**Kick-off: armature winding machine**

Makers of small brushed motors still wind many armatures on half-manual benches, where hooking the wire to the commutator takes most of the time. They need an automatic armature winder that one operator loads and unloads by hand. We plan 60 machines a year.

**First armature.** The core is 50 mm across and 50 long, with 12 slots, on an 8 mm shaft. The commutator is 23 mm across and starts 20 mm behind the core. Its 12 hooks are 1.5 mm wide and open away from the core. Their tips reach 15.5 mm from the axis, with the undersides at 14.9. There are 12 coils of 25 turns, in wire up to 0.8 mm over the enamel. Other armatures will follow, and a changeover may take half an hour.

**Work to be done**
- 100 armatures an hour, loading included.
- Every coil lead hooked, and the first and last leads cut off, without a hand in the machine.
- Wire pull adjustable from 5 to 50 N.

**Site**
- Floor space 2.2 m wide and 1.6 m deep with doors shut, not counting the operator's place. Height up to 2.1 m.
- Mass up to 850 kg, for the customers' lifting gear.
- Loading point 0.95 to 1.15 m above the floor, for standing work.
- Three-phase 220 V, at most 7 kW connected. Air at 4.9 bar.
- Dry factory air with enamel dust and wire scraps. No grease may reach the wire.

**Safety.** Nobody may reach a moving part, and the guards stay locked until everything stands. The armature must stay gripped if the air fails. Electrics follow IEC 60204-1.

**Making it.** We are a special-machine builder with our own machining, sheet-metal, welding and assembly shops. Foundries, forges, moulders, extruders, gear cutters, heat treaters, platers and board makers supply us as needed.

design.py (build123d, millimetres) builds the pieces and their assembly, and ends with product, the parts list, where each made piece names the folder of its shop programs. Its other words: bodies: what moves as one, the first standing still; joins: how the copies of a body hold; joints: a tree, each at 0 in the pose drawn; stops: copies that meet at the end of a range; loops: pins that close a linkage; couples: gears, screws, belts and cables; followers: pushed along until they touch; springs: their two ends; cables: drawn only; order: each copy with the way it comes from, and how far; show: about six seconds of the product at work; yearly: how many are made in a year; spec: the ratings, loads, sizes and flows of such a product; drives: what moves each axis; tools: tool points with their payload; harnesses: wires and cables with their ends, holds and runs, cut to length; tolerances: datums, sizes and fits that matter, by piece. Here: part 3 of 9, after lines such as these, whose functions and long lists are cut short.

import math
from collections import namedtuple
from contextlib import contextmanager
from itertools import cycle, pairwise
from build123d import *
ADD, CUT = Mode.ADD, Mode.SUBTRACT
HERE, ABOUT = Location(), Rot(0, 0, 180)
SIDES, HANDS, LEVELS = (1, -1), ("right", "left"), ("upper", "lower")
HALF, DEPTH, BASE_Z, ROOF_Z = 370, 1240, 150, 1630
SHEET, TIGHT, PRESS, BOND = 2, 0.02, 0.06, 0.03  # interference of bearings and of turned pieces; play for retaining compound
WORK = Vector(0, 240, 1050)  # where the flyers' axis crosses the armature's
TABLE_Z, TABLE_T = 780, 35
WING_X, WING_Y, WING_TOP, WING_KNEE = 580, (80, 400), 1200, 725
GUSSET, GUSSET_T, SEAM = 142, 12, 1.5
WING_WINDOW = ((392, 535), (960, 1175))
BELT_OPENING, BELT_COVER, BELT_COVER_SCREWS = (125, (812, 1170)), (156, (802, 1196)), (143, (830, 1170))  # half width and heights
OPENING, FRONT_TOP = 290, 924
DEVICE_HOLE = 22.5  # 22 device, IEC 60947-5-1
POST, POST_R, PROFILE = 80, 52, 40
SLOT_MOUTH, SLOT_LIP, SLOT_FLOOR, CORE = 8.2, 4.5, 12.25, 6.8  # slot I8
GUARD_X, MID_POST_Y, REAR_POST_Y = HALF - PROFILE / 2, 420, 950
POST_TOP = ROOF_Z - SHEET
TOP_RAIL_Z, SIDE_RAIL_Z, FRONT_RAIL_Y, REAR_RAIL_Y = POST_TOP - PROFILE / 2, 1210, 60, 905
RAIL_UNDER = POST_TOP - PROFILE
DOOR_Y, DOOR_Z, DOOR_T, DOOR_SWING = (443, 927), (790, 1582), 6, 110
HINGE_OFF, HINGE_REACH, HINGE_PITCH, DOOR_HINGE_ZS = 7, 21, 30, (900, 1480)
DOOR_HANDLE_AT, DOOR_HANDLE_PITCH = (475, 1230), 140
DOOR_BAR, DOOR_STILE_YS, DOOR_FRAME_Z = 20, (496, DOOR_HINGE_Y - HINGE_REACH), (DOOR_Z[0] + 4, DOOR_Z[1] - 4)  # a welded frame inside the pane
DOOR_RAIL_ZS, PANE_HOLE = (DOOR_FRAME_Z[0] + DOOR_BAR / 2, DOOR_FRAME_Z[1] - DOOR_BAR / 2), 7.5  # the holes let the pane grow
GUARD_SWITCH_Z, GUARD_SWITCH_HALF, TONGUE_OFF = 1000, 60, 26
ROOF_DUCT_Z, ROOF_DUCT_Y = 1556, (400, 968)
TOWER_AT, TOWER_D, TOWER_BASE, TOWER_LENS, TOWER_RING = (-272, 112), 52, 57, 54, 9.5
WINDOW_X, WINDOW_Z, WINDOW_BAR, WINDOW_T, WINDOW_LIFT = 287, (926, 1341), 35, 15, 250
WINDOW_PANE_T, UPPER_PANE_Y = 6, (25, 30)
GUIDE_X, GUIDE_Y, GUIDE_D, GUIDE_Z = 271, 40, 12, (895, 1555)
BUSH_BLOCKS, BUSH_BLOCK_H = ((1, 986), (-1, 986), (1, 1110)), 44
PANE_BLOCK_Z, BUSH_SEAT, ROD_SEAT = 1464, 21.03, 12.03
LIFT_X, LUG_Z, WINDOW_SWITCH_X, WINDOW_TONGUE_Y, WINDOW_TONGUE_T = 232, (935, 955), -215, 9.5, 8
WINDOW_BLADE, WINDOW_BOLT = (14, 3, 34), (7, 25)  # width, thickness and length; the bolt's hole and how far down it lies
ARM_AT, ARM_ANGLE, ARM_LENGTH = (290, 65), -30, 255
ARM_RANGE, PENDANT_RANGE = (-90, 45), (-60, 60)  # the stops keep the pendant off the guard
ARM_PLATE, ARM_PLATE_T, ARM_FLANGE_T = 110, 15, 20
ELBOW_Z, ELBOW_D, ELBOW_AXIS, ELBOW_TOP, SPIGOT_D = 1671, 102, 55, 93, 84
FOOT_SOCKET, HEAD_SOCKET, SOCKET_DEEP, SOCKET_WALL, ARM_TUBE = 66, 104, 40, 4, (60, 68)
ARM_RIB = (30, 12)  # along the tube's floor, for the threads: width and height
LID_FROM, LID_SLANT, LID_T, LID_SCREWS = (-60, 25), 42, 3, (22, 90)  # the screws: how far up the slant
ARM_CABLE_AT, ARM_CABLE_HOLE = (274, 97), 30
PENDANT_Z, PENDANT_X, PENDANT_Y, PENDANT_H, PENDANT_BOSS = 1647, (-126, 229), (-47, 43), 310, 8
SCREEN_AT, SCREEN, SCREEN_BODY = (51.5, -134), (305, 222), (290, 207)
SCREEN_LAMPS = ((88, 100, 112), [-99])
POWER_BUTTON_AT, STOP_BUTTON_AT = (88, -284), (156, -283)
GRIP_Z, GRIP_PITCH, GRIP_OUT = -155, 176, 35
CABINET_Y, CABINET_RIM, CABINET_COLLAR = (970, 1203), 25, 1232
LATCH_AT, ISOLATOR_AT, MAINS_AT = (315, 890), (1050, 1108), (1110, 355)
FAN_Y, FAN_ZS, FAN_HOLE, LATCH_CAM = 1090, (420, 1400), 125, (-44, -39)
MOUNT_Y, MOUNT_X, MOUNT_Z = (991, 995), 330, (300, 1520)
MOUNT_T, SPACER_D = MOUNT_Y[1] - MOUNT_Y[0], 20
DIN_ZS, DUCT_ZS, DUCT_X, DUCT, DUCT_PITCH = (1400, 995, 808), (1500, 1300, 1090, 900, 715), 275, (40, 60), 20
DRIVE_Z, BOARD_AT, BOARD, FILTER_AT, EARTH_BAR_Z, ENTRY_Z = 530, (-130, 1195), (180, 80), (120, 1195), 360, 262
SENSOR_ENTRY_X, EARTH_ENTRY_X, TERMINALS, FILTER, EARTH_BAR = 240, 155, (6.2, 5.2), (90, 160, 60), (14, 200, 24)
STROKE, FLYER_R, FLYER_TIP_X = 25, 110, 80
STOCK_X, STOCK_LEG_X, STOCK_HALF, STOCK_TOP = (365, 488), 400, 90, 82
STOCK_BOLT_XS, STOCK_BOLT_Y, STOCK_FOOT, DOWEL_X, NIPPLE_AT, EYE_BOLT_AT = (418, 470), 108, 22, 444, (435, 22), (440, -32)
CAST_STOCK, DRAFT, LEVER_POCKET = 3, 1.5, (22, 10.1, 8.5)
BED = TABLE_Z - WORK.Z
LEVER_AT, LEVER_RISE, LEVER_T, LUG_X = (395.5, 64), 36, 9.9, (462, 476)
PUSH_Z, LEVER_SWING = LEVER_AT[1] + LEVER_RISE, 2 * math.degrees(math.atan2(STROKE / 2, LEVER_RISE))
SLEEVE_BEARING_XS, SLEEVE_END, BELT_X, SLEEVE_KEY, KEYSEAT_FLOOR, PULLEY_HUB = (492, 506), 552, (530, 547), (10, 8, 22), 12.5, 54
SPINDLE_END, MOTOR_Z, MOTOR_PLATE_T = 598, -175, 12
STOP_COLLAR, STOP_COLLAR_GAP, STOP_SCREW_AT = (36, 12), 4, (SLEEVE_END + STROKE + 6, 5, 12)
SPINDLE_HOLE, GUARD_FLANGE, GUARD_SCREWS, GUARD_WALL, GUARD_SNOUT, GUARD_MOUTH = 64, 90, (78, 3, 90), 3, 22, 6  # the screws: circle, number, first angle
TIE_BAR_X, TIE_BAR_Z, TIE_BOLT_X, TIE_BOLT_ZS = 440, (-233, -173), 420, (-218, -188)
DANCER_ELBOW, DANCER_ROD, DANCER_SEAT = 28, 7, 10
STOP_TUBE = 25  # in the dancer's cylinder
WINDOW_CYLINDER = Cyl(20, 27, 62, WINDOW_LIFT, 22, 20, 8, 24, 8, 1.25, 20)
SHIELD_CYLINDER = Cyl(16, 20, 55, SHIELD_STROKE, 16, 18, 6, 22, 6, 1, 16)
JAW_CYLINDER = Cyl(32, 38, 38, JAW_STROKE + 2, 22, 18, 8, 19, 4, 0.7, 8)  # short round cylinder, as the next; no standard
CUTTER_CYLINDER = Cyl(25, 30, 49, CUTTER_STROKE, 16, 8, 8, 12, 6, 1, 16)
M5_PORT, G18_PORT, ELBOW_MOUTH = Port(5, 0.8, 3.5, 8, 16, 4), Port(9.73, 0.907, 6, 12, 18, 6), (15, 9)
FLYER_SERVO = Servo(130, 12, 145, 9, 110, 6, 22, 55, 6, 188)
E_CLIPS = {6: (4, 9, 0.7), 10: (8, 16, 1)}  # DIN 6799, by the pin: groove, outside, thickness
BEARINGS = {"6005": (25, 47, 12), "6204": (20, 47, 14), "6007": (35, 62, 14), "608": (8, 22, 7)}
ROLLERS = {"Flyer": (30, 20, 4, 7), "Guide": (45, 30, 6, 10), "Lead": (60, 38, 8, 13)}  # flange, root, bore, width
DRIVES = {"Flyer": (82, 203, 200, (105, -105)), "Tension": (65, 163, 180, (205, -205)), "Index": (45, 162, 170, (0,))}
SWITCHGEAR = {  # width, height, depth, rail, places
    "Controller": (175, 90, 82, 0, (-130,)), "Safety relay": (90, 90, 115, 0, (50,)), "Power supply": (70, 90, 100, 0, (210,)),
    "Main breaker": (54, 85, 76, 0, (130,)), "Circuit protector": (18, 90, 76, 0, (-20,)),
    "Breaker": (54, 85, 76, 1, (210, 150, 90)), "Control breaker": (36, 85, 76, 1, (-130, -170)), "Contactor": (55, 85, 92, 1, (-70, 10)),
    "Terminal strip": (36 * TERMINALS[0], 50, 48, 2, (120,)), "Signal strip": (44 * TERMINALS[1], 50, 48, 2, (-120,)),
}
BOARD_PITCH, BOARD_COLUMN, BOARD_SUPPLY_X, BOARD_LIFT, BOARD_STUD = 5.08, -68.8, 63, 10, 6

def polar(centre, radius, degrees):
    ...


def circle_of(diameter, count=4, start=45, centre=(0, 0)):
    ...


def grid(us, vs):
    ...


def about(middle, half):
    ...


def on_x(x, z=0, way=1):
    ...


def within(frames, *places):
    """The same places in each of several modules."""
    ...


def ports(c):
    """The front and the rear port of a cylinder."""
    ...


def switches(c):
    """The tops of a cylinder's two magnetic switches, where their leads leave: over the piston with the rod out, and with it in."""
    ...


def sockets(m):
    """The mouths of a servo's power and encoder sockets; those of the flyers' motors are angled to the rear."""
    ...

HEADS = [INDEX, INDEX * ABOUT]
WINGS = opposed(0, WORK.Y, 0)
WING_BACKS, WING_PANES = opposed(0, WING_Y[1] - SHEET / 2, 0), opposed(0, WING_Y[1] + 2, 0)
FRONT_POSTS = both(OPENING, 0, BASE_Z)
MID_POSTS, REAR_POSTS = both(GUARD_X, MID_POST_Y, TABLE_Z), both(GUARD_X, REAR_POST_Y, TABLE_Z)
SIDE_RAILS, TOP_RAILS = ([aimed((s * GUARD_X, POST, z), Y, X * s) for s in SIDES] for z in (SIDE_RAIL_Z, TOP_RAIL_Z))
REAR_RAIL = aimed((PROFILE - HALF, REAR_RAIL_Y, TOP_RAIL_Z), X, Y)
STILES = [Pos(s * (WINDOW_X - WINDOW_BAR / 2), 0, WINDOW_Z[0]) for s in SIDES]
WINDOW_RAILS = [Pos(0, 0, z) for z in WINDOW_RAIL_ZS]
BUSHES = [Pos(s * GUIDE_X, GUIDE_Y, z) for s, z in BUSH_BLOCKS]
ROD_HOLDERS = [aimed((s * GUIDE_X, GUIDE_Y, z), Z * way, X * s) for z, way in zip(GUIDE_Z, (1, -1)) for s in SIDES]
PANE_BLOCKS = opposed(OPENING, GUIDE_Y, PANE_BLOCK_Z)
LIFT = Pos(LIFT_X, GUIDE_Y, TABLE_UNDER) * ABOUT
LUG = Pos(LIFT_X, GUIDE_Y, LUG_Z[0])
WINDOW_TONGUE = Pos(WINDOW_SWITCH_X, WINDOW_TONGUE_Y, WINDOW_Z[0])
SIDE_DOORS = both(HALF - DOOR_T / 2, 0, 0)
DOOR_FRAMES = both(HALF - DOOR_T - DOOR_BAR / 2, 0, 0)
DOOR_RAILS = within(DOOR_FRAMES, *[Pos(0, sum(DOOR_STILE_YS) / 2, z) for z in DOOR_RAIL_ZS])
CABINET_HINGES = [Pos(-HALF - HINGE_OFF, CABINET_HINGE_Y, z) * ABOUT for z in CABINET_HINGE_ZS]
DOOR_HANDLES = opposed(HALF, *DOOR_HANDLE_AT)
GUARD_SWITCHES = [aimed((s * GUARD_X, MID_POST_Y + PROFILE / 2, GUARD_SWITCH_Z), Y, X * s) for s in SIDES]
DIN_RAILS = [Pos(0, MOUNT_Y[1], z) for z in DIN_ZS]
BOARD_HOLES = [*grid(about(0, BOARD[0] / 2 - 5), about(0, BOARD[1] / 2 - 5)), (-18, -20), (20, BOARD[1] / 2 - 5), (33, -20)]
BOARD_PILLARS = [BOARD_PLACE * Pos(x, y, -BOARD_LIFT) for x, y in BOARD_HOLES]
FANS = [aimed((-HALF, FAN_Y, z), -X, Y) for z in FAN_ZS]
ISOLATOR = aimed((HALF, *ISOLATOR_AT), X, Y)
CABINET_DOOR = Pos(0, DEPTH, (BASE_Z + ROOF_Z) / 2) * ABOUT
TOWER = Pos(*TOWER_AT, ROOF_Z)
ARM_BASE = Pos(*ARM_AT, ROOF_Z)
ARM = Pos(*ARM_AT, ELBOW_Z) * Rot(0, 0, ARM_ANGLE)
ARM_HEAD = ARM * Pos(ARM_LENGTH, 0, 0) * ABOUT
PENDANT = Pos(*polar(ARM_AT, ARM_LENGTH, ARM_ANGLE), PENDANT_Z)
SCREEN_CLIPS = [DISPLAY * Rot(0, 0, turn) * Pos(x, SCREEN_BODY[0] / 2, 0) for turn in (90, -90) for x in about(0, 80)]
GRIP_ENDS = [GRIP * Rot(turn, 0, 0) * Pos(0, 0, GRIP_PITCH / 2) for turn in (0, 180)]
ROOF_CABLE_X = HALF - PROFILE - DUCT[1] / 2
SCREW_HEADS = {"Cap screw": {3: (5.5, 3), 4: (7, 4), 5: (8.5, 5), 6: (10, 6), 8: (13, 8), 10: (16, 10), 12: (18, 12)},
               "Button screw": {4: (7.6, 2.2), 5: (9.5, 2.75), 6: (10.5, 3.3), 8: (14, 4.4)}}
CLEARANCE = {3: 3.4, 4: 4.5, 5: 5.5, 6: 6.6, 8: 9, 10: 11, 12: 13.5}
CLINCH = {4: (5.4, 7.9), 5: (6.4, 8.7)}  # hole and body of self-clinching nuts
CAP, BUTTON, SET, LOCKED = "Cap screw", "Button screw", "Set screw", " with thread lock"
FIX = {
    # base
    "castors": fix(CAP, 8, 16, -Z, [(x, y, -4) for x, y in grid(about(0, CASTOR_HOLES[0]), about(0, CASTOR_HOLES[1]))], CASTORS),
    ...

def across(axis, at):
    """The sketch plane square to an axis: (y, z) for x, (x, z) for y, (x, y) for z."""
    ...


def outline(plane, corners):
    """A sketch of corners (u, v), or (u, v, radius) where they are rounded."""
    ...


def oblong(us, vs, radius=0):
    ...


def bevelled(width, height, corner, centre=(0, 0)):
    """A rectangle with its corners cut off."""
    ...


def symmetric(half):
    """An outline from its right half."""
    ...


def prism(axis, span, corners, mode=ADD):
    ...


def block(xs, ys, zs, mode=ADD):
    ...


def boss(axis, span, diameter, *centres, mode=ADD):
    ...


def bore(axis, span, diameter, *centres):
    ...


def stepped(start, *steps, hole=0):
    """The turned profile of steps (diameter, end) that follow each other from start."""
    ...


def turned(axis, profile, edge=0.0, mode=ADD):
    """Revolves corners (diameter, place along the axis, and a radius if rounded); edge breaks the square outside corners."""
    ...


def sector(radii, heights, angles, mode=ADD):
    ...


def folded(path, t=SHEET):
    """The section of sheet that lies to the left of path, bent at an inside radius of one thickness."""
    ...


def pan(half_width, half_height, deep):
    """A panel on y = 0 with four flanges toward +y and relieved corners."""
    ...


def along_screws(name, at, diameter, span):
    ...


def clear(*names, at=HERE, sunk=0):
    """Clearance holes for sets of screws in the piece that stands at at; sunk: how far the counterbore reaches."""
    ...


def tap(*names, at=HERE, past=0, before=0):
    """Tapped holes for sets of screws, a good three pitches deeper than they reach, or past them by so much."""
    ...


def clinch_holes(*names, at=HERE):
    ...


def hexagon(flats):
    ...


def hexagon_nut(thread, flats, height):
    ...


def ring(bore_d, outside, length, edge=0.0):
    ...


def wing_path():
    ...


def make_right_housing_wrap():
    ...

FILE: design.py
def make_left_housing_wrap():
    with BuildPart() as part:
        add(make_right_housing_wrap())
        mirror(about=Plane.XZ, mode=Mode.REPLACE)
    return part.part


def make_belt_cover():
    """The housing's end. With the forms shut it slides off to the front, past the tensioner, and bares belt, take-up screws and stop collar."""
    span = (WING_X, WING_X + SHEET)
    with BuildPart() as part:
        prism("x", span, oblong(about(0, BELT_COVER[0]), BELT_COVER[1], 3))
        bore("x", span, SPINDLE_HOLE, (0, WORK.Z))
        clear("belt covers", at=WINGS[0])
        clinch_holes("spindle guards", at=WINGS[0])
    return part.part


def make_spindle_guard():
    """A clear cap over stop collar and spindle end, for their whole stroke; only the wire passes its mouth."""
    face, room, shoulder, nose = WING_X + SHEET, STOP_COLLAR[0] + 2 * STOP_COLLAR_GAP, SLEEVE_END + STROKE + STOP_COLLAR[1] + STOP_COLLAR_GAP, SPINDLE_END + 4
    with BuildPart() as part:
        turned("x", [(room, face), (GUARD_FLANGE, face), (GUARD_FLANGE, face + GUARD_WALL), (room + 2 * GUARD_WALL, face + GUARD_WALL, 1.5), (room + 2 * GUARD_WALL, shoulder + GUARD_WALL, 3),
                     (GUARD_SNOUT + 2 * GUARD_WALL, shoulder + GUARD_WALL, 1.5), (GUARD_SNOUT + 2 * GUARD_WALL, nose + GUARD_WALL, 4), (GUARD_MOUTH, nose + GUARD_WALL),
                     (GUARD_MOUTH, nose), (GUARD_SNOUT, nose, 1), (GUARD_SNOUT, shoulder), (room, shoulder, 1)])
        clear("spindle guards", at=HEADS[0])
    return part.part


def make_housing_front():
    top, low = WING_KNEE + SEAM, WING_KNEE - GUSSET
    with BuildPart() as part:
        prism("y", about(0, SHEET / 2), [*wing_path(), (HALF, top), (HALF + top - low, top, 1), (HALF, low)])
    return part.part


def make_housing_back():
    with BuildPart() as part:
        prism("y", about(0, SHEET / 2), wing_path())
        prism("y", about(0, SHEET), oblong(*WING_WINDOW, 8), CUT)
        clear("housing backs", at=WING_BACKS[0])
        clinch_holes("housing panes", at=WING_BACKS[0])
    return part.part


def make_housing_pane():
    with BuildPart() as part:
        prism("y", about(0, 2), oblong(*[(low - 18, high + 18) for low, high in WING_WINDOW], 6))
        clear("housing panes", at=WING_PANES[0])
    return part.part


# ---------------------------------------------------------------- guard
def t_slot(length, face, degrees):
    """Slot I8 along z, its mouth at face and open toward degrees."""
    half = [(SLOT_MOUTH / 2, 1), (SLOT_MOUTH / 2, -SLOT_LIP), (10, -SLOT_LIP), (10, -7), (4.75, -SLOT_FLOOR)]
    prism("z", (0, length), [polar(polar(face, v, degrees), u, degrees + 90) for u, v in symmetric(half)], CUT)


def profile(length, at=HERE, tapped=(), passed=()):
    """A length of 40 x 40 profile."""
    with BuildPart() as part:
        prism("z", (0, length), oblong(about(0, PROFILE / 2), about(0, PROFILE / 2), 4))
        for degrees in range(0, 360, 90):
            t_slot(length, polar((0, 0), PROFILE / 2, degrees), degrees)
        bore("z", (0, length), CORE)
        tap(*tapped, at=at)
        clear(*passed, at=at, sunk=14)
    return part.part


def make_mid_post():
    return profile(RAIL_UNDER - TABLE_Z, MID_POSTS[0], ["top rails"], ["side rails"])


def make_rear_post():
    return profile(RAIL_UNDER - TABLE_Z, REAR_POSTS[0], ["top rails"])


def make_side_rail():
    return profile(MID_POST_Y - PROFILE / 2 - POST, SIDE_RAILS[0], ["side rails"])


def make_right_top_rail():
    return profile(CABINET_Y[0] - POST, TOP_RAILS[0], passed=["top rails", "rear rail"])


def make_left_top_rail():
    return profile(CABINET_Y[0] - POST, TOP_RAILS[1], passed=["top rails", "rear rail"])


def make_front_rail():
    return profile(2 * OPENING)


def make_rear_rail():
    return profile(2 * (HALF - PROFILE), REAR_RAIL, ["rear rail"])


def make_right_post():
    """Quarter-round 80 x 80 profile; the origin is its inner front edge."""
    length = POST_TOP - BASE_Z
    with BuildPart() as part:
        prism("z", (0, length), [(0, 0, 3), (POST, 0, POST_R), (POST, POST, 3), (0, POST, 3)])
        for face, degrees in (((20, 0), 270), ((POST, 60), 0), ((20, POST), 90), ((60, POST), 90), ((0, 20), 180), ((0, 60), 180)):
            t_slot(length, face, degrees)
        prism("z", (0, length), [(33, 5.5), (74.5, 5.5, 40), (74.5, 47), (53, 47, 2), (47, 64, 2), (33, 64, 2), (27, 52, 2), (17, 52, 2), (17, 28, 2), (33, 28, 2)], CUT)
        bore("z", (0, length), CORE, (20, 20), (20, 60), (60, 60))
        bore("z", (length - 22, length), 8, (20, 20), (20, 60))  # M8
        tap("rod holders", "pane blocks", at=FRONT_POSTS[0])
    return part.part


def make_left_post():
    with BuildPart() as part:
        add(make_right_post())
        mirror(about=Plane.YZ, mode=Mode.REPLACE)
    return part.part


def make_post_cap():
    with BuildPart() as part:
        prism("z", (0, SHEET), [(0, 0, 3), (-POST, 0, POST_R), (-POST, POST, 3), (0, POST, 3)])
        boss("z", (-10, 0), CORE + 0.04, (-60, 60))
        boss("z", (-10, 0), 8.04, (-20, 20))
    return part.part


def make_corner_bracket():
    with BuildPart() as part:
        prism("y", about(0, 10), [(0, 0), (38, 0), (38, 5), (5, 38), (0, 38)])
        block((5, 40), about(0, 7.5), (5, 40), CUT)
        bore("z", (0, 5), CLEARANCE[8], (20, 0))
        bore("x", (0, 5), CLEARANCE[8], (0, 20))
    return part.part


def make_roof():
    front = FRONT_RAIL_Y - PROFILE / 2
    with BuildPart() as part:
        prism("z", (POST_TOP, ROOF_Z), [(0.5 - OPENING, front), (OPENING, front), (OPENING, 0, 3), (HALF, 0, POST_R), (HALF, CABINET_Y[0]), (-HALF, CABINET_Y[0]), (-HALF, POST + 0.5), (0.5 - OPENING, POST + 0.5)])
        bore("z", (POST_TOP, ROOF_Z), ARM_CABLE_HOLE, ARM_CABLE_AT, TOWER_AT)
        clear("roof", "arm plate", "arm plate on rail")
        clinch_holes("tower")
    return part.part


def make_side_pane():
    depth = SLOT_FLOOR - 0.25
    with BuildPart() as part:
        block(about(0, 4), (POST - depth, MID_POST_Y - PROFILE / 2 + depth), (SIDE_RAIL_Z + PROFILE / 2 - SLOT_FLOOR, RAIL_UNDER + depth))
    return part.part


def make_side_door():
    with BuildPart() as part:
        prism("x", about(0, DOOR_T / 2), oblong(DOOR_Y, DOOR_Z, 4))
        clear("hinges on doors", "door handles", "guard tongues", at=SIDE_DOORS[0])
        along_screws("door panes", SIDE_DOORS[0], PANE_HOLE, (-DOOR_T, 0))
    return part.part


def door_bar(ys, zs, at):
    with BuildPart() as part:
        block(about(0, DOOR_BAR / 2), ys, zs)
        tap("door panes", "hinges on doors", at=at, past=DOOR_BAR)
    return part.part


def make_lock_stile():
    return door_bar(about(DOOR_STILE_YS[0], DOOR_BAR / 2), DOOR_FRAME_Z, DOOR_FRAMES[0])


def make_hinge_stile():
    return door_bar(about(DOOR_STILE_YS[1], DOOR_BAR / 2), DOOR_FRAME_Z, DOOR_FRAMES[0])


def make_door_rail():
    return door_bar(about(0, (DOOR_STILE_YS[1] - DOOR_STILE_YS[0] - DOOR_BAR) / 2), about(0, DOOR_BAR / 2), DOOR_RAILS[0])


def hinge_leaf(side):
    prism("x", (-HINGE_OFF, -2), oblong((side * 6.5, side * 33), about(0, 25), 2))
    bore("x", (-HINGE_OFF, 0), CLEARANCE[6], *grid([side * HINGE_REACH], about(0, HINGE_PITCH / 2)))


def make_hinge_frame_leaf():
    """With the pin, and two heels that stop the door."""
    heel = [polar(polar((0, 0), -HINGE_OFF, DOOR_SWING), -r, DOOR_SWING + 90) for r in (3, 11)]
    with BuildPart() as part:
        hinge_leaf(1)
        for s in SIDES:
            boss("z", (s * 10, s * 25.5), 12)
            block((-HINGE_OFF, -2), (2, 13), (s * 10, s * 25.5))
            prism("z", (s * 25.5, s * 31), [(-HINGE_OFF, 2), (-3, -5), *heel, (-2, 13), (-HINGE_OFF, 13)])
        boss("z", about(0, 10), 6)
    return part.part


def make_hinge_door_leaf():
    with BuildPart() as part:
        hinge_leaf(-1)
        boss("z", about(0, 9.95), 12)
        prism("z", about(0, 9.95), [(-HINGE_OFF, -7), (-2, -7), (-2, 0), (-5.9, 0)])
        bore("z", about(0, 10), 6.1)
    return part.part


def make_door_handle():
    half = DOOR_HANDLE_PITCH / 2
    with BuildPart() as part:
        prism("y", about(0, 6), [(0, -half - 7), (36, -half - 7, 16), (36, half + 7, 16), (0, half + 7), (0, half - 7), (26, half - 7, 6), (26, 7 - half, 6), (0, 7 - half)])
        tap("door handles", at=DOOR_HANDLES[0])
    return part.part


def make_guard_switch():
    """Its sprung bolt locks the door's tongue in its slot until the safety relay draws it back."""
    half, long = PROFILE / 2 - DOOR_T, about(0, GUARD_SWITCH_HALF)
    with BuildPart() as part:
        prism("z", (0, 18), oblong(about(0, half), long, 2))
        prism("z", (18, 40), oblong((-half, half - 9), long, 2))
        block((2 - half, half), about(0, 8), about(TONGUE_OFF, 3), CUT)
        clear("guard switches", at=GUARD_SWITCHES[0], sunk=30)
    return part.part


def make_guard_tongue():
    half = PROFILE / 2 - DOOR_T
    with BuildPart() as part:
        prism("z", about(TONGUE_OFF, 6.5), oblong((half - 8, half), about(0, 42), 2))
        prism("z", about(TONGUE_OFF, 1.25), oblong((3 - half, half - 4), about(0, 7), 2))
        bore("z", about(TONGUE_OFF, 2), 7, (-4, 0))
        tap("guard tongues", at=GUARD_SWITCHES[0])
    return part.part


def duct(length, name, at, slots=False, junctions=()):
    """junctions: where the fingers are broken out for another duct."""
    with BuildPart() as part:
        half = DUCT[0] / 2
        prism("x", about(0, length / 2), [*symmetric([(half - 2, 2), (half - 2, DUCT[1] - 8), (half - 4, DUCT[1] - 6), (half - 4, DUCT[1] - 1.5), (half - 1.5, DUCT[1] - 1.5), (half - 1.5, DUCT[1] - 3.5), (half - 2.2, DUCT[1] - 3.5), (half - 2.2, DUCT[1] - 5.5), (half, DUCT[1] - 7.5), (half, 0)])])
        if slots:
            with Locations((0, 0, DUCT[1] / 2 + 8)), GridLocations(DUCT_PITCH, 1, int(length // DUCT_PITCH) - 1, 1):
                Box(12, DUCT[0], DUCT[1], mode=CUT)
        for x in junctions:
            block(about(x, half), about(0, half), (2, DUCT[1]), CUT)
        with BuildSketch(), Locations(*[(p.X, p.Y) for p in ((at.inverse() * seat).position for seat in FIX[name].seats) if abs(p.Y) < half and abs(p.Z) < half]):
            SlotCenterToCenter(5, CLEARANCE[FIX[name].d])
        extrude(amount=2, mode=CUT)
    return part.part


def duct_lid(length):
    with BuildPart() as part:
        half, top = DUCT[0] / 2, DUCT[1]
        prism("x", about(0, length / 2), symmetric([(half, top), (half, top - 5.3), (half - 1.4, top - 5.3), (half - 2, top - 3.6), (half - 1.45, top - 3.6), (half - 1.45, top - 1.5)]))
    return part.part


def make_tower_base():
    with BuildPart() as part:
        turned("z", [(24, 0), (88, 0), (88, 6, 2), (TOWER_D, 6, 3), (TOWER_D, TOWER_BASE), (0, TOWER_BASE), (0, 30), (24, 30)])
        clear("tower", at=TOWER)
    return part.part


def make_tower_cap():
    with BuildPart() as part:
        turned("z", [(0, 0), (TOWER_D, 0), (TOWER_D - 6, 13, 5), (0, 13)])
    return part.part


# ---------------------------------------------------------------- sliding window
def stile(at):
    with BuildPart() as part:
        block(about(0, WINDOW_BAR / 2), (0, WINDOW_T), (0, WINDOW_Z[1] - WINDOW_Z[0]))
        clear("window corners", "bush blocks", at=at, sunk=8)
    return part.part


def make_right_stile():
    return stile(STILES[0])


def make_left_stile():
    return stile(STILES[1])


def make_window_rail():
    with BuildPart() as part:
        block(about(0, WINDOW_X - WINDOW_BAR), (0, WINDOW_T), about(0, WINDOW_BAR / 2))
        tap("window corners", "window pane", "window lug", "window tongue", at=WINDOW_RAILS[0])
    return part.part


def make_window_pane():
    with BuildPart() as part:
        prism("y", (WINDOW_T, WINDOW_T + WINDOW_PANE_T), oblong(about(0, WINDOW_X - WINDOW_BAR + 3), (WINDOW_Z[0] + 5, WINDOW_Z[1] - 5), 3))
        clear("window pane", "window lug")
    return part.part


def make_upper_pane():
    edge, notch = OPENING - 1, BUSH_BLOCKS[2][1] + BUSH_BLOCK_H / 2 + WINDOW_LIFT + 4
    with BuildPart() as part:
        prism("y", UPPER_PANE_Y, symmetric([(GUIDE_X - 19, WINDOW_Z[1] - 8, 3), (GUIDE_X - 19, notch, 4), (edge, notch, 3), (edge, RAIL_UNDER - 1, 3)]))
        clear("upper pane")
    return part.part


def make_bush_block():
    with BuildPart() as part:
        block(about(0, 15), (WINDOW_T - GUIDE_Y, 15), about(0, BUSH_BLOCK_H / 2))
        bore("z", (-15, BUSH_BLOCK_H), BUSH_SEAT)  # bush seat LM12, for retaining compound
        bore("z", about(0, BUSH_BLOCK_H), 16)
        tap("bush blocks", at=BUSHES[0])
    return part.part


def make_rod_holder():
    with BuildPart() as part:
        block((-15, OPENING - GUIDE_X), about(0, 10), (-17, 12))
        bore("z", (0, 12), ROD_SEAT)
        bore("y", about(0, 10), 4, (OPENING - 7 - GUIDE_X, 5))  # M4 for the upper pane
        clear("rod holders", at=ROD_HOLDERS[0])
    return part.part


def make_pane_block():
    with BuildPart() as part:
        block((-12, 0), about(0, 10), about(0, 23))
        clear("pane blocks", at=PANE_BLOCKS[0], sunk=7)
        tap("upper pane", at=PANE_BLOCKS[0], past=20)
    return part.part


def make_window_lug():
    with BuildPart() as part:
        block((-30, 12), (WINDOW_T + WINDOW_PANE_T - GUIDE_Y, 11), (0, LUG_Z[1] - LUG_Z[0]))
        clear("window lug", "push rod", at=LUG)
    return part.part


def make_push_rod():
    start = WINDOW_CYLINDER.reach + 6
    with BuildPart() as part:
        turned("z", stepped(start, (14, LUG_Z[0] - LIFT.position.Z)), 0.5)
        bore("z", (start, start + 17), WINDOW_CYLINDER.thread)
        tap("push rod", at=LIFT)
    return part.part


def make_window_switch():
    """A guard lock: its sprung bolt holds the shut window's tongue until the safety relay draws it back"""
    top, (wide, thick, long) = WINDOW_Z[0] - WINDOW_TONGUE_T - TABLE_Z - 3, WINDOW_BLADE
    with BuildPart() as part:
        block(about(0, 30), (-28, 8), (0, 8))
        prism("z", (8, top), oblong(about(0, 13), (-28, 8), 2))
        block(about(0, wide / 2 + 1), about(WINDOW_TONGUE_Y - GUIDE_Y + 8, thick / 2 + 1), (top - long, top), CUT)
        bore("z", (0, 8), CLEARANCE[4], *grid(about(0, 22), (0, -20)))
    return part.part


def make_window_tongue():
    (wide, thick, long), (hole, down) = WINDOW_BLADE, WINDOW_BOLT
    with BuildPart() as part:
        prism("z", (-WINDOW_TONGUE_T, 0), oblong(about(0, 24), about(0, WINDOW_T - WINDOW_TONGUE_Y), 2))
        prism("y", about(0, thick / 2), symmetric([(wide / 2, -long, 6), (wide / 2, 0)]))
        bore("y", about(0, thick), hole, (0, -down))
        clear("window tongue", at=WINDOW_TONGUE, sunk=5)
    return part.part


# ---------------------------------------------------------------- pendant and its arm
def make_arm_plate():
    with BuildPart() as part:
        prism("z", (0, ARM_PLATE_T), oblong(about(0, ARM_PLATE / 2), about(0, ARM_PLATE / 2), 3))
        bore("z", (0, ARM_PLATE_T), ARM_CABLE_HOLE, (ARM_CABLE_AT[0] - ARM_AT[0], ARM_CABLE_AT[1] - ARM_AT[1]))
        clear("arm plate", "arm plate on rail", at=ARM_BASE, sunk=12)
        tap("arm foot", at=ARM_BASE, past=10)
    return part.part


def swivel_spigot(z, lug):
    """The spigot on which an elbow turns, with its retaining bead and its stop lug."""
    turned("z", stepped(z, (SPIGOT_D, z + 13), (SPIGOT_D + 4, z + 16), (SPIGOT_D, z + 18), hole=72))
    sector((37, SPIGOT_D / 2 - 1), (z + 18, z + 21), about(lug, 5))


def make_arm_foot():
    top = ELBOW_Z - ROOF_Z
    with BuildPart() as part:
        prism("z", (ARM_PLATE_T, ARM_PLATE_T + ARM_FLANGE_T), oblong(about(0, 54), about(0, 54), 6))
        for x, y in grid(about(0, 50), about(0, 50)):
            prism("z", (ARM_PLATE_T + 11, top), oblong(about(x, 14), about(y, 14), 7.5), CUT)
        boss("z", (ARM_PLATE_T, top), ELBOW_D)
        turned("z", [(0, ARM_PLATE_T), (98, ARM_PLATE_T), (98, ARM_PLATE_T + 10), (72, top - 2), (72, top), (0, top)], mode=CUT)
        swivel_spigot(top, ARM_ANGLE + 180)
        clear("arm foot", at=ARM_BASE)
    return part.part


def make_pendant_coupling():
    top = ELBOW_Z - PENDANT_Z
    with BuildPart() as part:
        turned("z", stepped(PENDANT_BOSS, (ELBOW_D, top), hole=72))
        swivel_spigot(top, ARM_ANGLE)
        tap("pendant", at=PENDANT)
    return part.part


def elbow_slant(lift):
    """What lies above the slanted seat of an elbow's lid, and so far off it."""
    start = polar(LID_FROM, lift, LID_SLANT + 90)
    end = polar(start, 125, LID_SLANT)
    return [start, end, (start[0], end[1])]


def elbow(at, socket, swing, clamp):
    inside = bevelled(ARM_TUBE[0] + 0.2, ARM_TUBE[1] + 0.2, 8, (0, ELBOW_AXIS + 0.1))
    with BuildPart() as part:
        boss("z", (0, ELBOW_TOP), ELBOW_D)
        prism("x", (0, socket), bevelled(ARM_TUBE[0] + 10, ARM_TUBE[1] + 2 * SOCKET_WALL, 10, (0, ELBOW_AXIS)))
        turned("z", stepped(0, (SPIGOT_D + 0.1, 12.95), (SPIGOT_D + 4.2, 16.1), (SPIGOT_D + 0.1, 18.1), (72, ELBOW_TOP - 6)), mode=CUT)
        sector((35, SPIGOT_D / 2 + 0.2), (18, 21.2), (175 + swing[0], 185 + swing[1]), CUT)
        prism("x", (socket - SOCKET_DEEP, socket), inside, CUT)
        prism("x", (0, socket), bevelled(48, 52, 8, (0, ELBOW_AXIS)), CUT)
        block((0, 22), about(0, 6), (ELBOW_TOP - 18, ELBOW_TOP))  # takes the lid's upper screw
        prism("y", about(0, 60), elbow_slant(0), CUT)
        with Locations(Rot(0, 0, clamp) * on_x(ELBOW_D / 2 - 4, 7)):
            Cylinder(3, 14, mode=CUT)
        clear("arm tube", at=at)
        tap("elbow lids", at=at, past=1)
    return part.part


def make_foot_elbow():
    return elbow(ARM, FOOT_SOCKET, (-ARM_RANGE[1], -ARM_RANGE[0]), -20)


def make_head_elbow():
    return elbow(ARM_HEAD, HEAD_SOCKET, PENDANT_RANGE, 225)


def make_elbow_lid():
    with BuildPart() as part:
        boss("z", (0, ELBOW_TOP), ELBOW_D)
        prism("y", about(0, 60), elbow_slant(0), Mode.INTERSECT)
        prism("y", about(0, 60), elbow_slant(LID_T), CUT)
        clear("elbow lids", at=ARM)
    return part.part


def make_arm_tube():
    span = (FOOT_SOCKET - SOCKET_DEEP, ARM_LENGTH - HEAD_SOCKET + SOCKET_DEEP)
    with BuildPart() as part:
        prism("x", span, bevelled(*ARM_TUBE, 8))
        prism("x", span, bevelled(ARM_TUBE[0] - 8, ARM_TUBE[1] - 8, 6), CUT)
        block(span, about(0, ARM_RIB[0] / 2), (-ARM_TUBE[1] / 2, ARM_RIB[1] - ARM_TUBE[1] / 2))
        tap("arm tube", at=ARM * Pos(0, 0, ELBOW_AXIS))
    return part.part


def arm_seal(length):
    with BuildPart() as part:
        prism("x", (0, length), bevelled(ARM_TUBE[0] + 10, ARM_TUBE[1] + 10, 10))
        prism("x", (0, length), bevelled(ARM_TUBE[0] - 1.5, ARM_TUBE[1] - 1.5, 7.5), CUT)
    return part.part


def make_clamp_lever():
    with BuildPart() as part:
        turned("z", [(0, 0), (6, 0), (6, 11), (13, 11), (13, 20), (8, 24), (10, 46, 3), (0, 46)])
    return part.part


def pendant_path():
    front, back = PENDANT_Y[0], PENDANT_Y[1] - SHEET
    return [(back, -20), (back, 0), (front, 0), (front, -PENDANT_H), (back, -PENDANT_H), (back, 20 - PENDANT_H)]

def make_pendant_shell():
    front = about(PENDANT_Y[0], 2 * SHEET)
    with BuildPart() as part:
        prism("x", (PENDANT_X[0] + SHEET, PENDANT_X[1] - SHEET), folded(pendant_path()))
        prism("y", front, oblong(*[about(at, size / 2 + 0.5) for at, size in zip(SCREEN_AT, SCREEN_BODY)]), CUT)
        bore("y", front, DEVICE_HOLE, POWER_BUTTON_AT, STOP_BUTTON_AT)
        bore("z", about(0, SHEET), 54)
        clear("pendant", at=PENDANT)
        clinch_holes("pendant cover", at=PENDANT)
    return part.part


def pendant_side(grip):
    with BuildPart() as part:
        prism("x", about(0, SHEET / 2), [(*p, 2 * SHEET) for p in pendant_path()[1:-1]])
        if grip:
            clear("pendant grip", at=PENDANT * Pos(PENDANT_X[1] - SHEET / 2, 0, 0))
    return part.part


def make_pendant_right_side():
    return pendant_side(True)


def make_pendant_left_side():
    return pendant_side(False)


def make_pendant_boss():
    with BuildPart() as part:
        boss("z", (0, PENDANT_BOSS), ELBOW_D + 4)
        block(about(0, 60), (PENDANT_Y[0] + 2, PENDANT_Y[1] - 2), (0, PENDANT_BOSS), Mode.INTERSECT)
        bore("z", (0, PENDANT_BOSS), 54)
        clear("pendant", at=PENDANT)
    return part.part


def make_pendant_cover():
    with BuildPart() as part:
        prism("y", (PENDANT_Y[1] - SHEET, PENDANT_Y[1]), oblong(PENDANT_X, (3 - PENDANT_H, -3), 3))
        clear("pendant cover", at=PENDANT)
    return part.part


def make_touch_panel():
    with BuildPart() as part:
        prism("z", (0, 6), oblong(about(0, SCREEN[0] / 2), about(0, SCREEN[1] / 2), 4))
        chamfer(part.edges().group_by(Axis.Z)[-1], 2)
        block(about(0, SCREEN_BODY[0] / 2), about(0, SCREEN_BODY[1] / 2), (-45, 0))
        block((-133, 140), (-88, 86), (4, 6), CUT)
        bore("z", (5, 6), 4, *grid(*SCREEN_LAMPS))  # windows of the status lamps
    return part.part


def make_screen_glass():
    with BuildPart() as part:
        block((-112, 111), (-82, 79), (4, 5))
    return part.part


def make_screen_key():
    with BuildPart() as part:
        prism("z", (4, 5.5), oblong(about(0, 10), about(0, 7), 2))
    return part.part


def make_screen_clip():
    with BuildPart() as part:
        block(about(0, 10), (0, 10), (-20, -6))
        tap("screen clips", at=SCREEN_CLIPS[0])
    return part.part


def make_grip_end():
    with BuildPart() as part:
        prism("y", about(0, 10), [(0, -10), (GRIP_OUT - 16, -10, 4), (GRIP_OUT - 10, -24), (GRIP_OUT + 10, -24), (GRIP_OUT + 10, -12, 4), (18, 10, 6), (0, 10)])
        bore("z", (-24, -16), 16, (GRIP_OUT, 0))
        tap("pendant grip", at=GRIP_ENDS[0])
    return part.part


# ---------------------------------------------------------------- cabinet
def make_cabinet_shell():
    right, left, front = about(HALF, 2 * SHEET), about(-HALF, 2 * SHEET), about(CABINET_Y[0], 2 * SHEET)
    half = [(HALF, CABINET_Y[0]), (HALF, CABINET_Y[1]), (HALF - CABINET_RIM + SHEET, CABINET_Y[1]), (HALF - CABINET_RIM + SHEET, CABINET_COLLAR)]
    with BuildPart() as part:
        prism("z", (BASE_Z + SHEET, POST_TOP), folded([*[(-x, y) for x, y in half[::-1]], *half]))
        for heights in ((BASE_Z, BASE_Z + CABINET_RIM - SHEET), (ROOF_Z - CABINET_RIM + SHEET, ROOF_Z)):
            block(about(0, HALF - CABINET_RIM + 2 * SHEET + 1), (CABINET_Y[1] - SHEET, CABINET_COLLAR), heights, CUT)
        bore("x", right, 14, ISOLATOR_AT)
        bore("x", right, 32.5, MAINS_AT)
        for z in FAN_ZS:
            prism("x", left, oblong(about(FAN_Y, FAN_HOLE / 2), about(z, FAN_HOLE / 2), 2), CUT)
        bore("y", front, 32, *grid(about(0, ROOF_CABLE_X), [ROOF_DUCT_Z]))
        bore("y", front, 25.5, *grid([*about(0, DUCT_X), *[x for *_, xs in DRIVES.values() for x in xs]], [ENTRY_Z]))  # glands from the base
        bore("y", front, 12.5, *grid([*about(0, SENSOR_ENTRY_X), EARTH_ENTRY_X], [ENTRY_Z]))
        clear("cabinet on legs", "cabinet on posts", "hinges on cabinet", "isolator")
        clinch_holes("fans")
    return part.part


def make_cabinet_lid():
    """Top and bottom."""
    with BuildPart() as part:
        prism("z", (0, SHEET), oblong(about(0, HALF), CABINET_Y, 2 * SHEET))
    return part.part


def make_cabinet_sill():
    with BuildPart() as part:
        prism("x", about(0, HALF - CABINET_RIM), folded([(CABINET_Y[1], SHEET), (CABINET_Y[1], CABINET_RIM - SHEET), (CABINET_COLLAR, CABINET_RIM - SHEET)]))
    return part.part


def make_hinge_pad():
    with BuildPart() as part:
        prism("x", (-HINGE_OFF - SHEET - 8, -HINGE_OFF - SHEET), oblong(about(HINGE_REACH, 12), about(0, 30), 2))
        tap("hinges on cabinet", at=CABINET_HINGES[0])
    return part.part


def make_cabinet_door():
    with BuildPart() as part:
        pan(HALF, (ROOF_Z - BASE_Z) / 2, DEPTH - CABINET_Y[1] - 3)
        bore("y", (0, SHEET), DEVICE_HOLE, (-LATCH_AT[0], LATCH_AT[1] - CABINET_DOOR.position.Z))
        clear("hinges on cabinet door", at=CABINET_DOOR)
    return part.part


def make_door_gasket():
    span, wide, high = (SHEET, DEPTH - CABINET_COLLAR + 3), HALF - CABINET_RIM + 1, (ROOF_Z - BASE_Z) / 2 - CABINET_RIM + 1
    with BuildPart() as part:
        prism("y", span, oblong(about(0, wide + 7), about(0, high + 7), 5))
        prism("y", span, oblong(about(0, wide - 7), about(0, high - 7), 5), CUT)
    return part.part


def make_latch_housing():
    with BuildPart() as part:
        turned("z", stepped(-38.9, (22, 0), (28, 4), hole=12.1))
    return part.part


def make_latch_insert():
    with BuildPart() as part:
        turned("z", stepped(LATCH_CAM[1], (12, 4.05), (18, 6)))
        block(about(0, 4), about(0, 4), (LATCH_CAM[0], 12))
    return part.part


def make_latch_cam():
    with BuildPart() as part:
        prism("z", LATCH_CAM, oblong((-10, 45), about(0, 10), 5))
        for s in SIDES:  # ramps that draw the door onto its gasket
            prism("x", (20, 45), [(s * 2, LATCH_CAM[1]), (s * 10, LATCH_CAM[1]), (s * 10, LATCH_CAM[0] + 1)], CUT)
        block(about(0, 4), about(0, 4), LATCH_CAM, CUT)
    return part.part


def make_board_pillar():
    """Screws into the mounting plate from the door's side."""
    with BuildPart() as part:
        prism("z", (0, BOARD_LIFT), hexagon(5.5))
        boss("z", (-BOARD_STUD, 0), 3)
        bore("z", (BOARD_LIFT - BOARD_STUD, BOARD_LIFT), 3)
    return part.part


def make_mounting_plate():
    with BuildPart() as part:
        prism("y", MOUNT_Y, oblong(about(0, MOUNT_X), MOUNT_Z, 5))
        clear("mounting plate")
        bore("y", MOUNT_Y, 3, *[(at.position.X, at.position.Z) for at in BOARD_PILLARS])  # M3
        tap("din rails", "cross ducts", "riser ducts")
        clinch_holes("drives", "mains filter", "earth bar")
    return part.part


def make_plate_spacer():
    return ring(8, SPACER_D, MOUNT_Y[0] - CABINET_Y[0] - SHEET, 0.5)


def make_din_rail():  # IEC 60715, 35 x 7.5
    with BuildPart() as part:
        prism("x", about(0, 250), [(y, z) for z, y in symmetric([(13.5, 0), (13.5, 6.5), (17.5, 6.5), (17.5, 7.5), (12.5, 7.5), (12.5, 1)])])
        clear("din rails", at=DIN_RAILS[0])
    return part.part


def rail_device(name):
    width, height, depth = SWITCHGEAR[name][:3]
    half = [(17.55, 7.5), (17.55, 6.45), (17, 6.45), (18, 3), (height / 2, 3), (height / 2, 0.7 * depth), (height / 4, 0.7 * depth), (height / 4, depth)]
    with BuildPart() as part:
        prism("x", about(0, width / 2), [(y, z) for z, y in symmetric(half)])
    return part.part


def flanged_box(width, height, depth):
    """A drive, filter or bar that stands on two ears"""
    with BuildPart() as part:
        prism("y", (0, depth), oblong(about(0, width / 2), about(0, height / 2), 2))
        prism("y", (0, 5), oblong(about(0, min(width / 2, 15)), about(0, height / 2 + 14), 2))
        bore("y", (0, 5), CLEARANCE[5], *grid([0], about(0, height / 2 + 7)))
    return part.part


def make_interface_board():
    with BuildPart() as part:
        prism("z", (0, 1.6), oblong(about(0, BOARD[0] / 2), about(0, BOARD[1] / 2), 2))
        bore("z", (0, 1.6), 3.2, *BOARD_HOLES)
    return part.part


def filter_vent(depth):
    with BuildPart() as part:
        prism("z", (0, 8), oblong(about(0, 76), about(0, 76), 5))
        prism("z", (-depth, 0), oblong(about(0, FAN_HOLE / 2 - 0.5), about(0, FAN_HOLE / 2 - 0.5), 3))
        bore("z", (-depth, 2), 116)
        with Locations((0, 0, 5)), GridLocations(1, 11, 1, 10):
            Box(112, 5, 6, mode=CUT)
        clear("fans", at=FANS[0])
    return part.part


def make_isolator_handle():
    with BuildPart() as part:
        prism("z", (0, 6), oblong(about(0, 33), about(0, 33), 5))
        turned("z", stepped(-SHEET, (12, 6), (54, 18)), 1)
        prism("z", (18, 34), oblong(about(0, 7), about(0, 27), 5))
        clear("isolator", at=ISOLATOR)
    return part.part


def make_isolator_body():
    with BuildPart() as part:
        prism("z", (-60, -SHEET), oblong(about(0, 30), about(0, 32), 3))
        tap("isolator", at=ISOLATOR)
    return part.part


# ---------------------------------------------------------------- standard parts
def make_screw(name):
    kind, size = name.removesuffix(LOCKED).rsplit(" M", 1)
    d, length = map(int, size.split("x"))
    head, high = SCREW_HEADS[kind][d] if kind != SET else (d, 0)
    shank = [(0, -length), (d - 0.8, -length), (d, 0.4 - length), (d, 0)]
    crown = {CAP: [(head, 0), (head, 0.9 * high), (0.9 * head, high)], BUTTON: [(head, 0), (head, 0.2 * high), (0.8 * head, 0.65 * high), (0.5 * head, high)], SET: []}
    with BuildPart() as part:
        turned("z", [*shank, *crown[kind], (0, high)])
        prism("z", (high - {CAP: 0.55, BUTTON: 0.35, SET: 0.4}[kind] * d, high), hexagon({CAP: 0.8, BUTTON: 0.63, SET: 0.5}[kind] * d), CUT)
    return part.part


def make_slot_nut(d):
    """Slot nut I8, with a spring ball."""
    with BuildPart() as part:
        prism("x", about(0, 11), symmetric([(4, 1), (4, 0), (6.9, 0), (6.9, -4), (4, -7)]))
        bore("z", (-7, 1), d)
    return part.part


def make_clinch_nut(d):
    with BuildPart() as part:
        turned("z", stepped(-0.9, *zip(CLINCH[d], (0, 2)), hole=d))
    return part.part


def ring_diameter(number):
    inside, outside, _ = BEARINGS[number]
    return round(inside + 0.32 * (outside - inside), 1)


def make_inner_ring(number):
    return ring(BEARINGS[number][0], ring_diameter(number), BEARINGS[number][2])


def make_outer_ring(number):
    _, outside, width = BEARINGS[number]
    inside, seal = ring_diameter(number) + 0.1, outside - 0.2 * (outside - BEARINGS[number][0])
    with BuildPart() as part:
        turned("z", [(inside, 0.3), (seal, 0.3), (seal, 0), (outside, 0), (outside, width), (seal, width), (seal, width - 0.3), (inside, width - 0.3)])
    return part.part


def make_dowel(diameter, length):
    with BuildPart() as part:
        turned("z", stepped(0, (diameter, length)), min(diameter / 10, 0.8))
    return part.part


def make_pin(diameter, length):
    """ISO 2338, m6: tight in a reamed hole."""
    return make_dowel(diameter + TIGHT / 2, length)


def make_clevis_pin(d, grip):
    """Headed, with a groove for its clip; the middle of the fork lies on z = 0."""
    (groove, _, thick), half = E_CLIPS[d], grip / 2
    with BuildPart() as part:
        turned("z", stepped(-half - 1.5, (d + 3, -half), (d - 0.03, half + 0.1), (groove, half + 0.15 + thick), (d - 0.03, half + 1.5 + thick)), 0.3)
    return part.part


def make_e_clip(d):
    groove, outside, thick = E_CLIPS[d]
    with BuildPart() as part:
        turned("z", stepped(0, (outside, thick), hole=groove))
        block((0, outside), about(0, 0.43 * groove), (0, thick), CUT)
    return part.part


def make_stud(diameter, length):
    with BuildPart() as part:
        turned("z", stepped(-length, (diameter, 0)), 0.4)
    return part.part


def make_key(width, height, length):
    """ISO 773, lying along z on x = 0."""
    with BuildPart() as part:
        with BuildSketch(Plane.YZ):
            SlotOverall(length, width, rotation=90)
        extrude(amount=height)
    return part.part


def make_locknut():
    """KM5, M25 x 1.5."""
    with BuildPart() as part:
        turned("z", [(25, 0), (32, 0), (38, 2), (38, 7), (25, 7)])
        with Locations((0, 0, 3.5)), PolarLocations(19, 4):
            Box(4, 5, 7, mode=CUT)
    return part.part


def make_insert_nut():
    """ISO 7040, M8."""
    with BuildPart() as part:
        add(hexagon_nut(8, 13, 6.8))
        turned("z", [(8, 6.8), (12.2, 6.8), (10.4, 9.2), (8, 9.2)])
    return part.part


def make_circlip(inside, outside, thickness):
    with BuildPart() as part:
        sector((inside / 2, outside / 2), (0, thickness), (12, 348))
    return part.part


def port_of(c):
    return M5_PORT if c.bore < 20 or c in (JAW_CYLINDER, CUTTER_CYLINDER) else G18_PORT


def tap_ports(c):
    with Locations(*ports(c)):
        Cylinder(port_of(c).thread / 2, 2 * port_of(c).depth + 1.2, mode=CUT)


def make_cylinder(c, eye=False, tail=0):
    """The case of an air cylinder: the shoulder of its nose lies on z = 0."""
    length, cap = c.base + c.stroke, (c.base - 10) / 2
    with BuildPart() as part:
        turned("z", stepped(-length, (c.outside, 14 - length), (c.outside - 2, -14), (c.outside, 0), (c.nose, c.nose_length)), 0.5)
        if tail:
            bore("z", (-length, 11 - length), tail)
        elif not eye:  # a magnetic switch on its band at each end of the stroke
            for top in switches(c):
                boss("z", about(top.position.Z, 3), c.outside - 1)
                with Locations(top * Pos(0, 0, -1.7)):
                    Box(14, 6, 3.4)
        if c is SHIELD_CYLINDER:  # the standard's rear boss
            boss("z", (-length - c.nose_length, -length), c.nose)
        turned("z", stepped(cap - length, (c.bore, -cap - STOP_TUBE * eye), (c.rod + 0.1, c.nose_length)), mode=CUT)
        if eye:  # the rear pivot, and an elbow with a flow valve on the front port
            prism("y", about(0, 5.95), [(-8, -length), (-8, -length - 18, 7), (8, -length - 18, 7), (8, -length)])
            bore("y", about(0, 6), 6.05, (0, -length - 10))
            boss("x", (c.outside / 2 - 2, DANCER_ELBOW + 6), 10, (0, -9))
            boss("z", (-DANCER_ELBOW, -4), 11, (DANCER_ELBOW, 0))
        else:
            tap_ports(c)
    return part.part


def make_piston(c):
    """Piston and rod, drawn in."""
    start = (c.base - 10) / 2 - c.base - c.stroke
    end = [(c.rod, c.reach)] if c.rod != c.thread else []
    with BuildPart() as part:
        turned("z", stepped(start, (c.bore - 0.1, start + 10), *end, (c.thread, c.reach + c.thread_length)))
    return part.part


def make_rod_fork(d):
    """ISO 8140: the pin lies on the origin, along y."""
    with BuildPart() as part:
        prism("y", about(0, d), [(-d, -2.4 * d), (d, -2.4 * d), (d, 1.2 * d, 0.6 * d), (-d, 1.2 * d, 0.6 * d)])
        boss("z", (-4 * d, -2.4 * d), 1.7 * d)
        block(about(0, d), about(0, d / 2 + 0.05), (-2 * d, 2 * d), CUT)
        bore("z", (-4 * d, -2 * d), d)
        bore("y", about(0, d), d)
    return part.part


def make_servo_case(m):
    """The flange lies on z = 0; the sockets for power and encoder stand toward +x."""
    with BuildPart() as part:
        prism("z", (-m.plate, 0), bevelled(m.flange, m.flange, m.flange / 16))
        prism("z", (30 - m.length, -m.plate), bevelled(m.flange, m.flange, 0.33 * m.flange))
        boss("z", (-m.length, 30 - m.length), 0.85 * m.flange)
        boss("z", (0, m.spigot_height), m.spigot - 0.02)
        with Locations(*within(sockets(m), Pos(0, 0, -8))):
            Cylinder(m.flange / 10, 16)
        if m is FLYER_SERVO:
            prism("z", (55 - m.length, 85 - m.length), oblong((0, m.flange / 2 + 31), about(0, 31), 8))
        bore("z", (-m.plate, 0), m.hole, *circle_of(m.circle))
        turned("z", stepped(-60.05, (m.shaft + 10.1, -9.95), (m.shaft + 0.1, m.spigot_height)), mode=CUT)
    return part.part


def make_servo_shaft(m):
    with BuildPart() as part:
        turned("z", stepped(-60, (m.shaft + 10, -10), (m.shaft, m.shaft_length)))
        block((0, m.shaft / 2 + 0.4 * m.key), about(0, m.key / 2), (0.33 * m.shaft_length, m.shaft_length - 2))
    return part.part


def make_roller(kind):
    flange, root, inside, width = ROLLERS[kind]
    half = width / 2
    with BuildPart() as part:
        turned("z", [(inside + 4.1, -half), (flange, -half), (flange, 0.8 - half), (root, -0.4), (root, 0.4), (flange, half - 0.8), (flange, half), (inside + 4.1, half)])
        bore("z", about(0, 2.05), inside + 7.1)
    return part.part


def make_roller_core(kind):
    _, _, inside, width = ROLLERS[kind]
    with BuildPart() as part:
        turned("z", stepped(-width / 2 - 0.5, (inside + 4, -2), (inside + 7, 2), (inside + 4, width / 2 + 0.5), hole=inside + 0.02))
    return part.part


def make_eyelet():
    with BuildPart() as part:
        turned("z", [(4.8, -6.8), (7, -6.8), (7, 0), (10, 0), (10, 2, 0.8), (4.8, 2, 1.2)])
    return part.part


# ---------------------------------------------------------------- flyer heads
def headstock_casting():
    """A bridge over the motor, with the quill's barrel and the cylinder's lug; it is drawn from the sand by its back."""
    back, shoulder, sole, instep = STOCK_X[1] + CAST_STOCK, -40, BED - CAST_STOCK - 2, BED + STOCK_FOOT + CAST_STOCK + 1
    flank, pad = STOCK_HALF - 0.5, STOCK_HALF + 2 * CAST_STOCK
    leg = [(STOCK_HALF - 23, shoulder - 26, 14), (STOCK_HALF - 23, sole, 4), (127, sole, 4), (127, instep, 5), (flank, instep, 3), (flank, instep + 6, 3), (pad, instep + 11, 4),
           (pad, TIE_BAR_Z[1] + 3, 4), (flank, TIE_BAR_Z[1] + 10, 4), (flank, shoulder, 26)]
    with BuildPart() as part:
        for corners, front in ((symmetric(leg), STOCK_LEG_X), (symmetric([(52, -54, 30), (52, STOCK_TOP + CAST_STOCK, 10)]), STOCK_X[0] - CAST_STOCK), (symmetric([(30, STOCK_TOP - 10), (21, PUSH_Z + 22, 14)]), LUG_X[0])):
            before = part.part
            body = extrude(outline(across("x", back), corners), front - back, taper=DRAFT)
            if before:
                fillet([edge for edge in new_edges(before, body, combined=part.part) if edge.center().X < back - 1], 4)
    return part.part
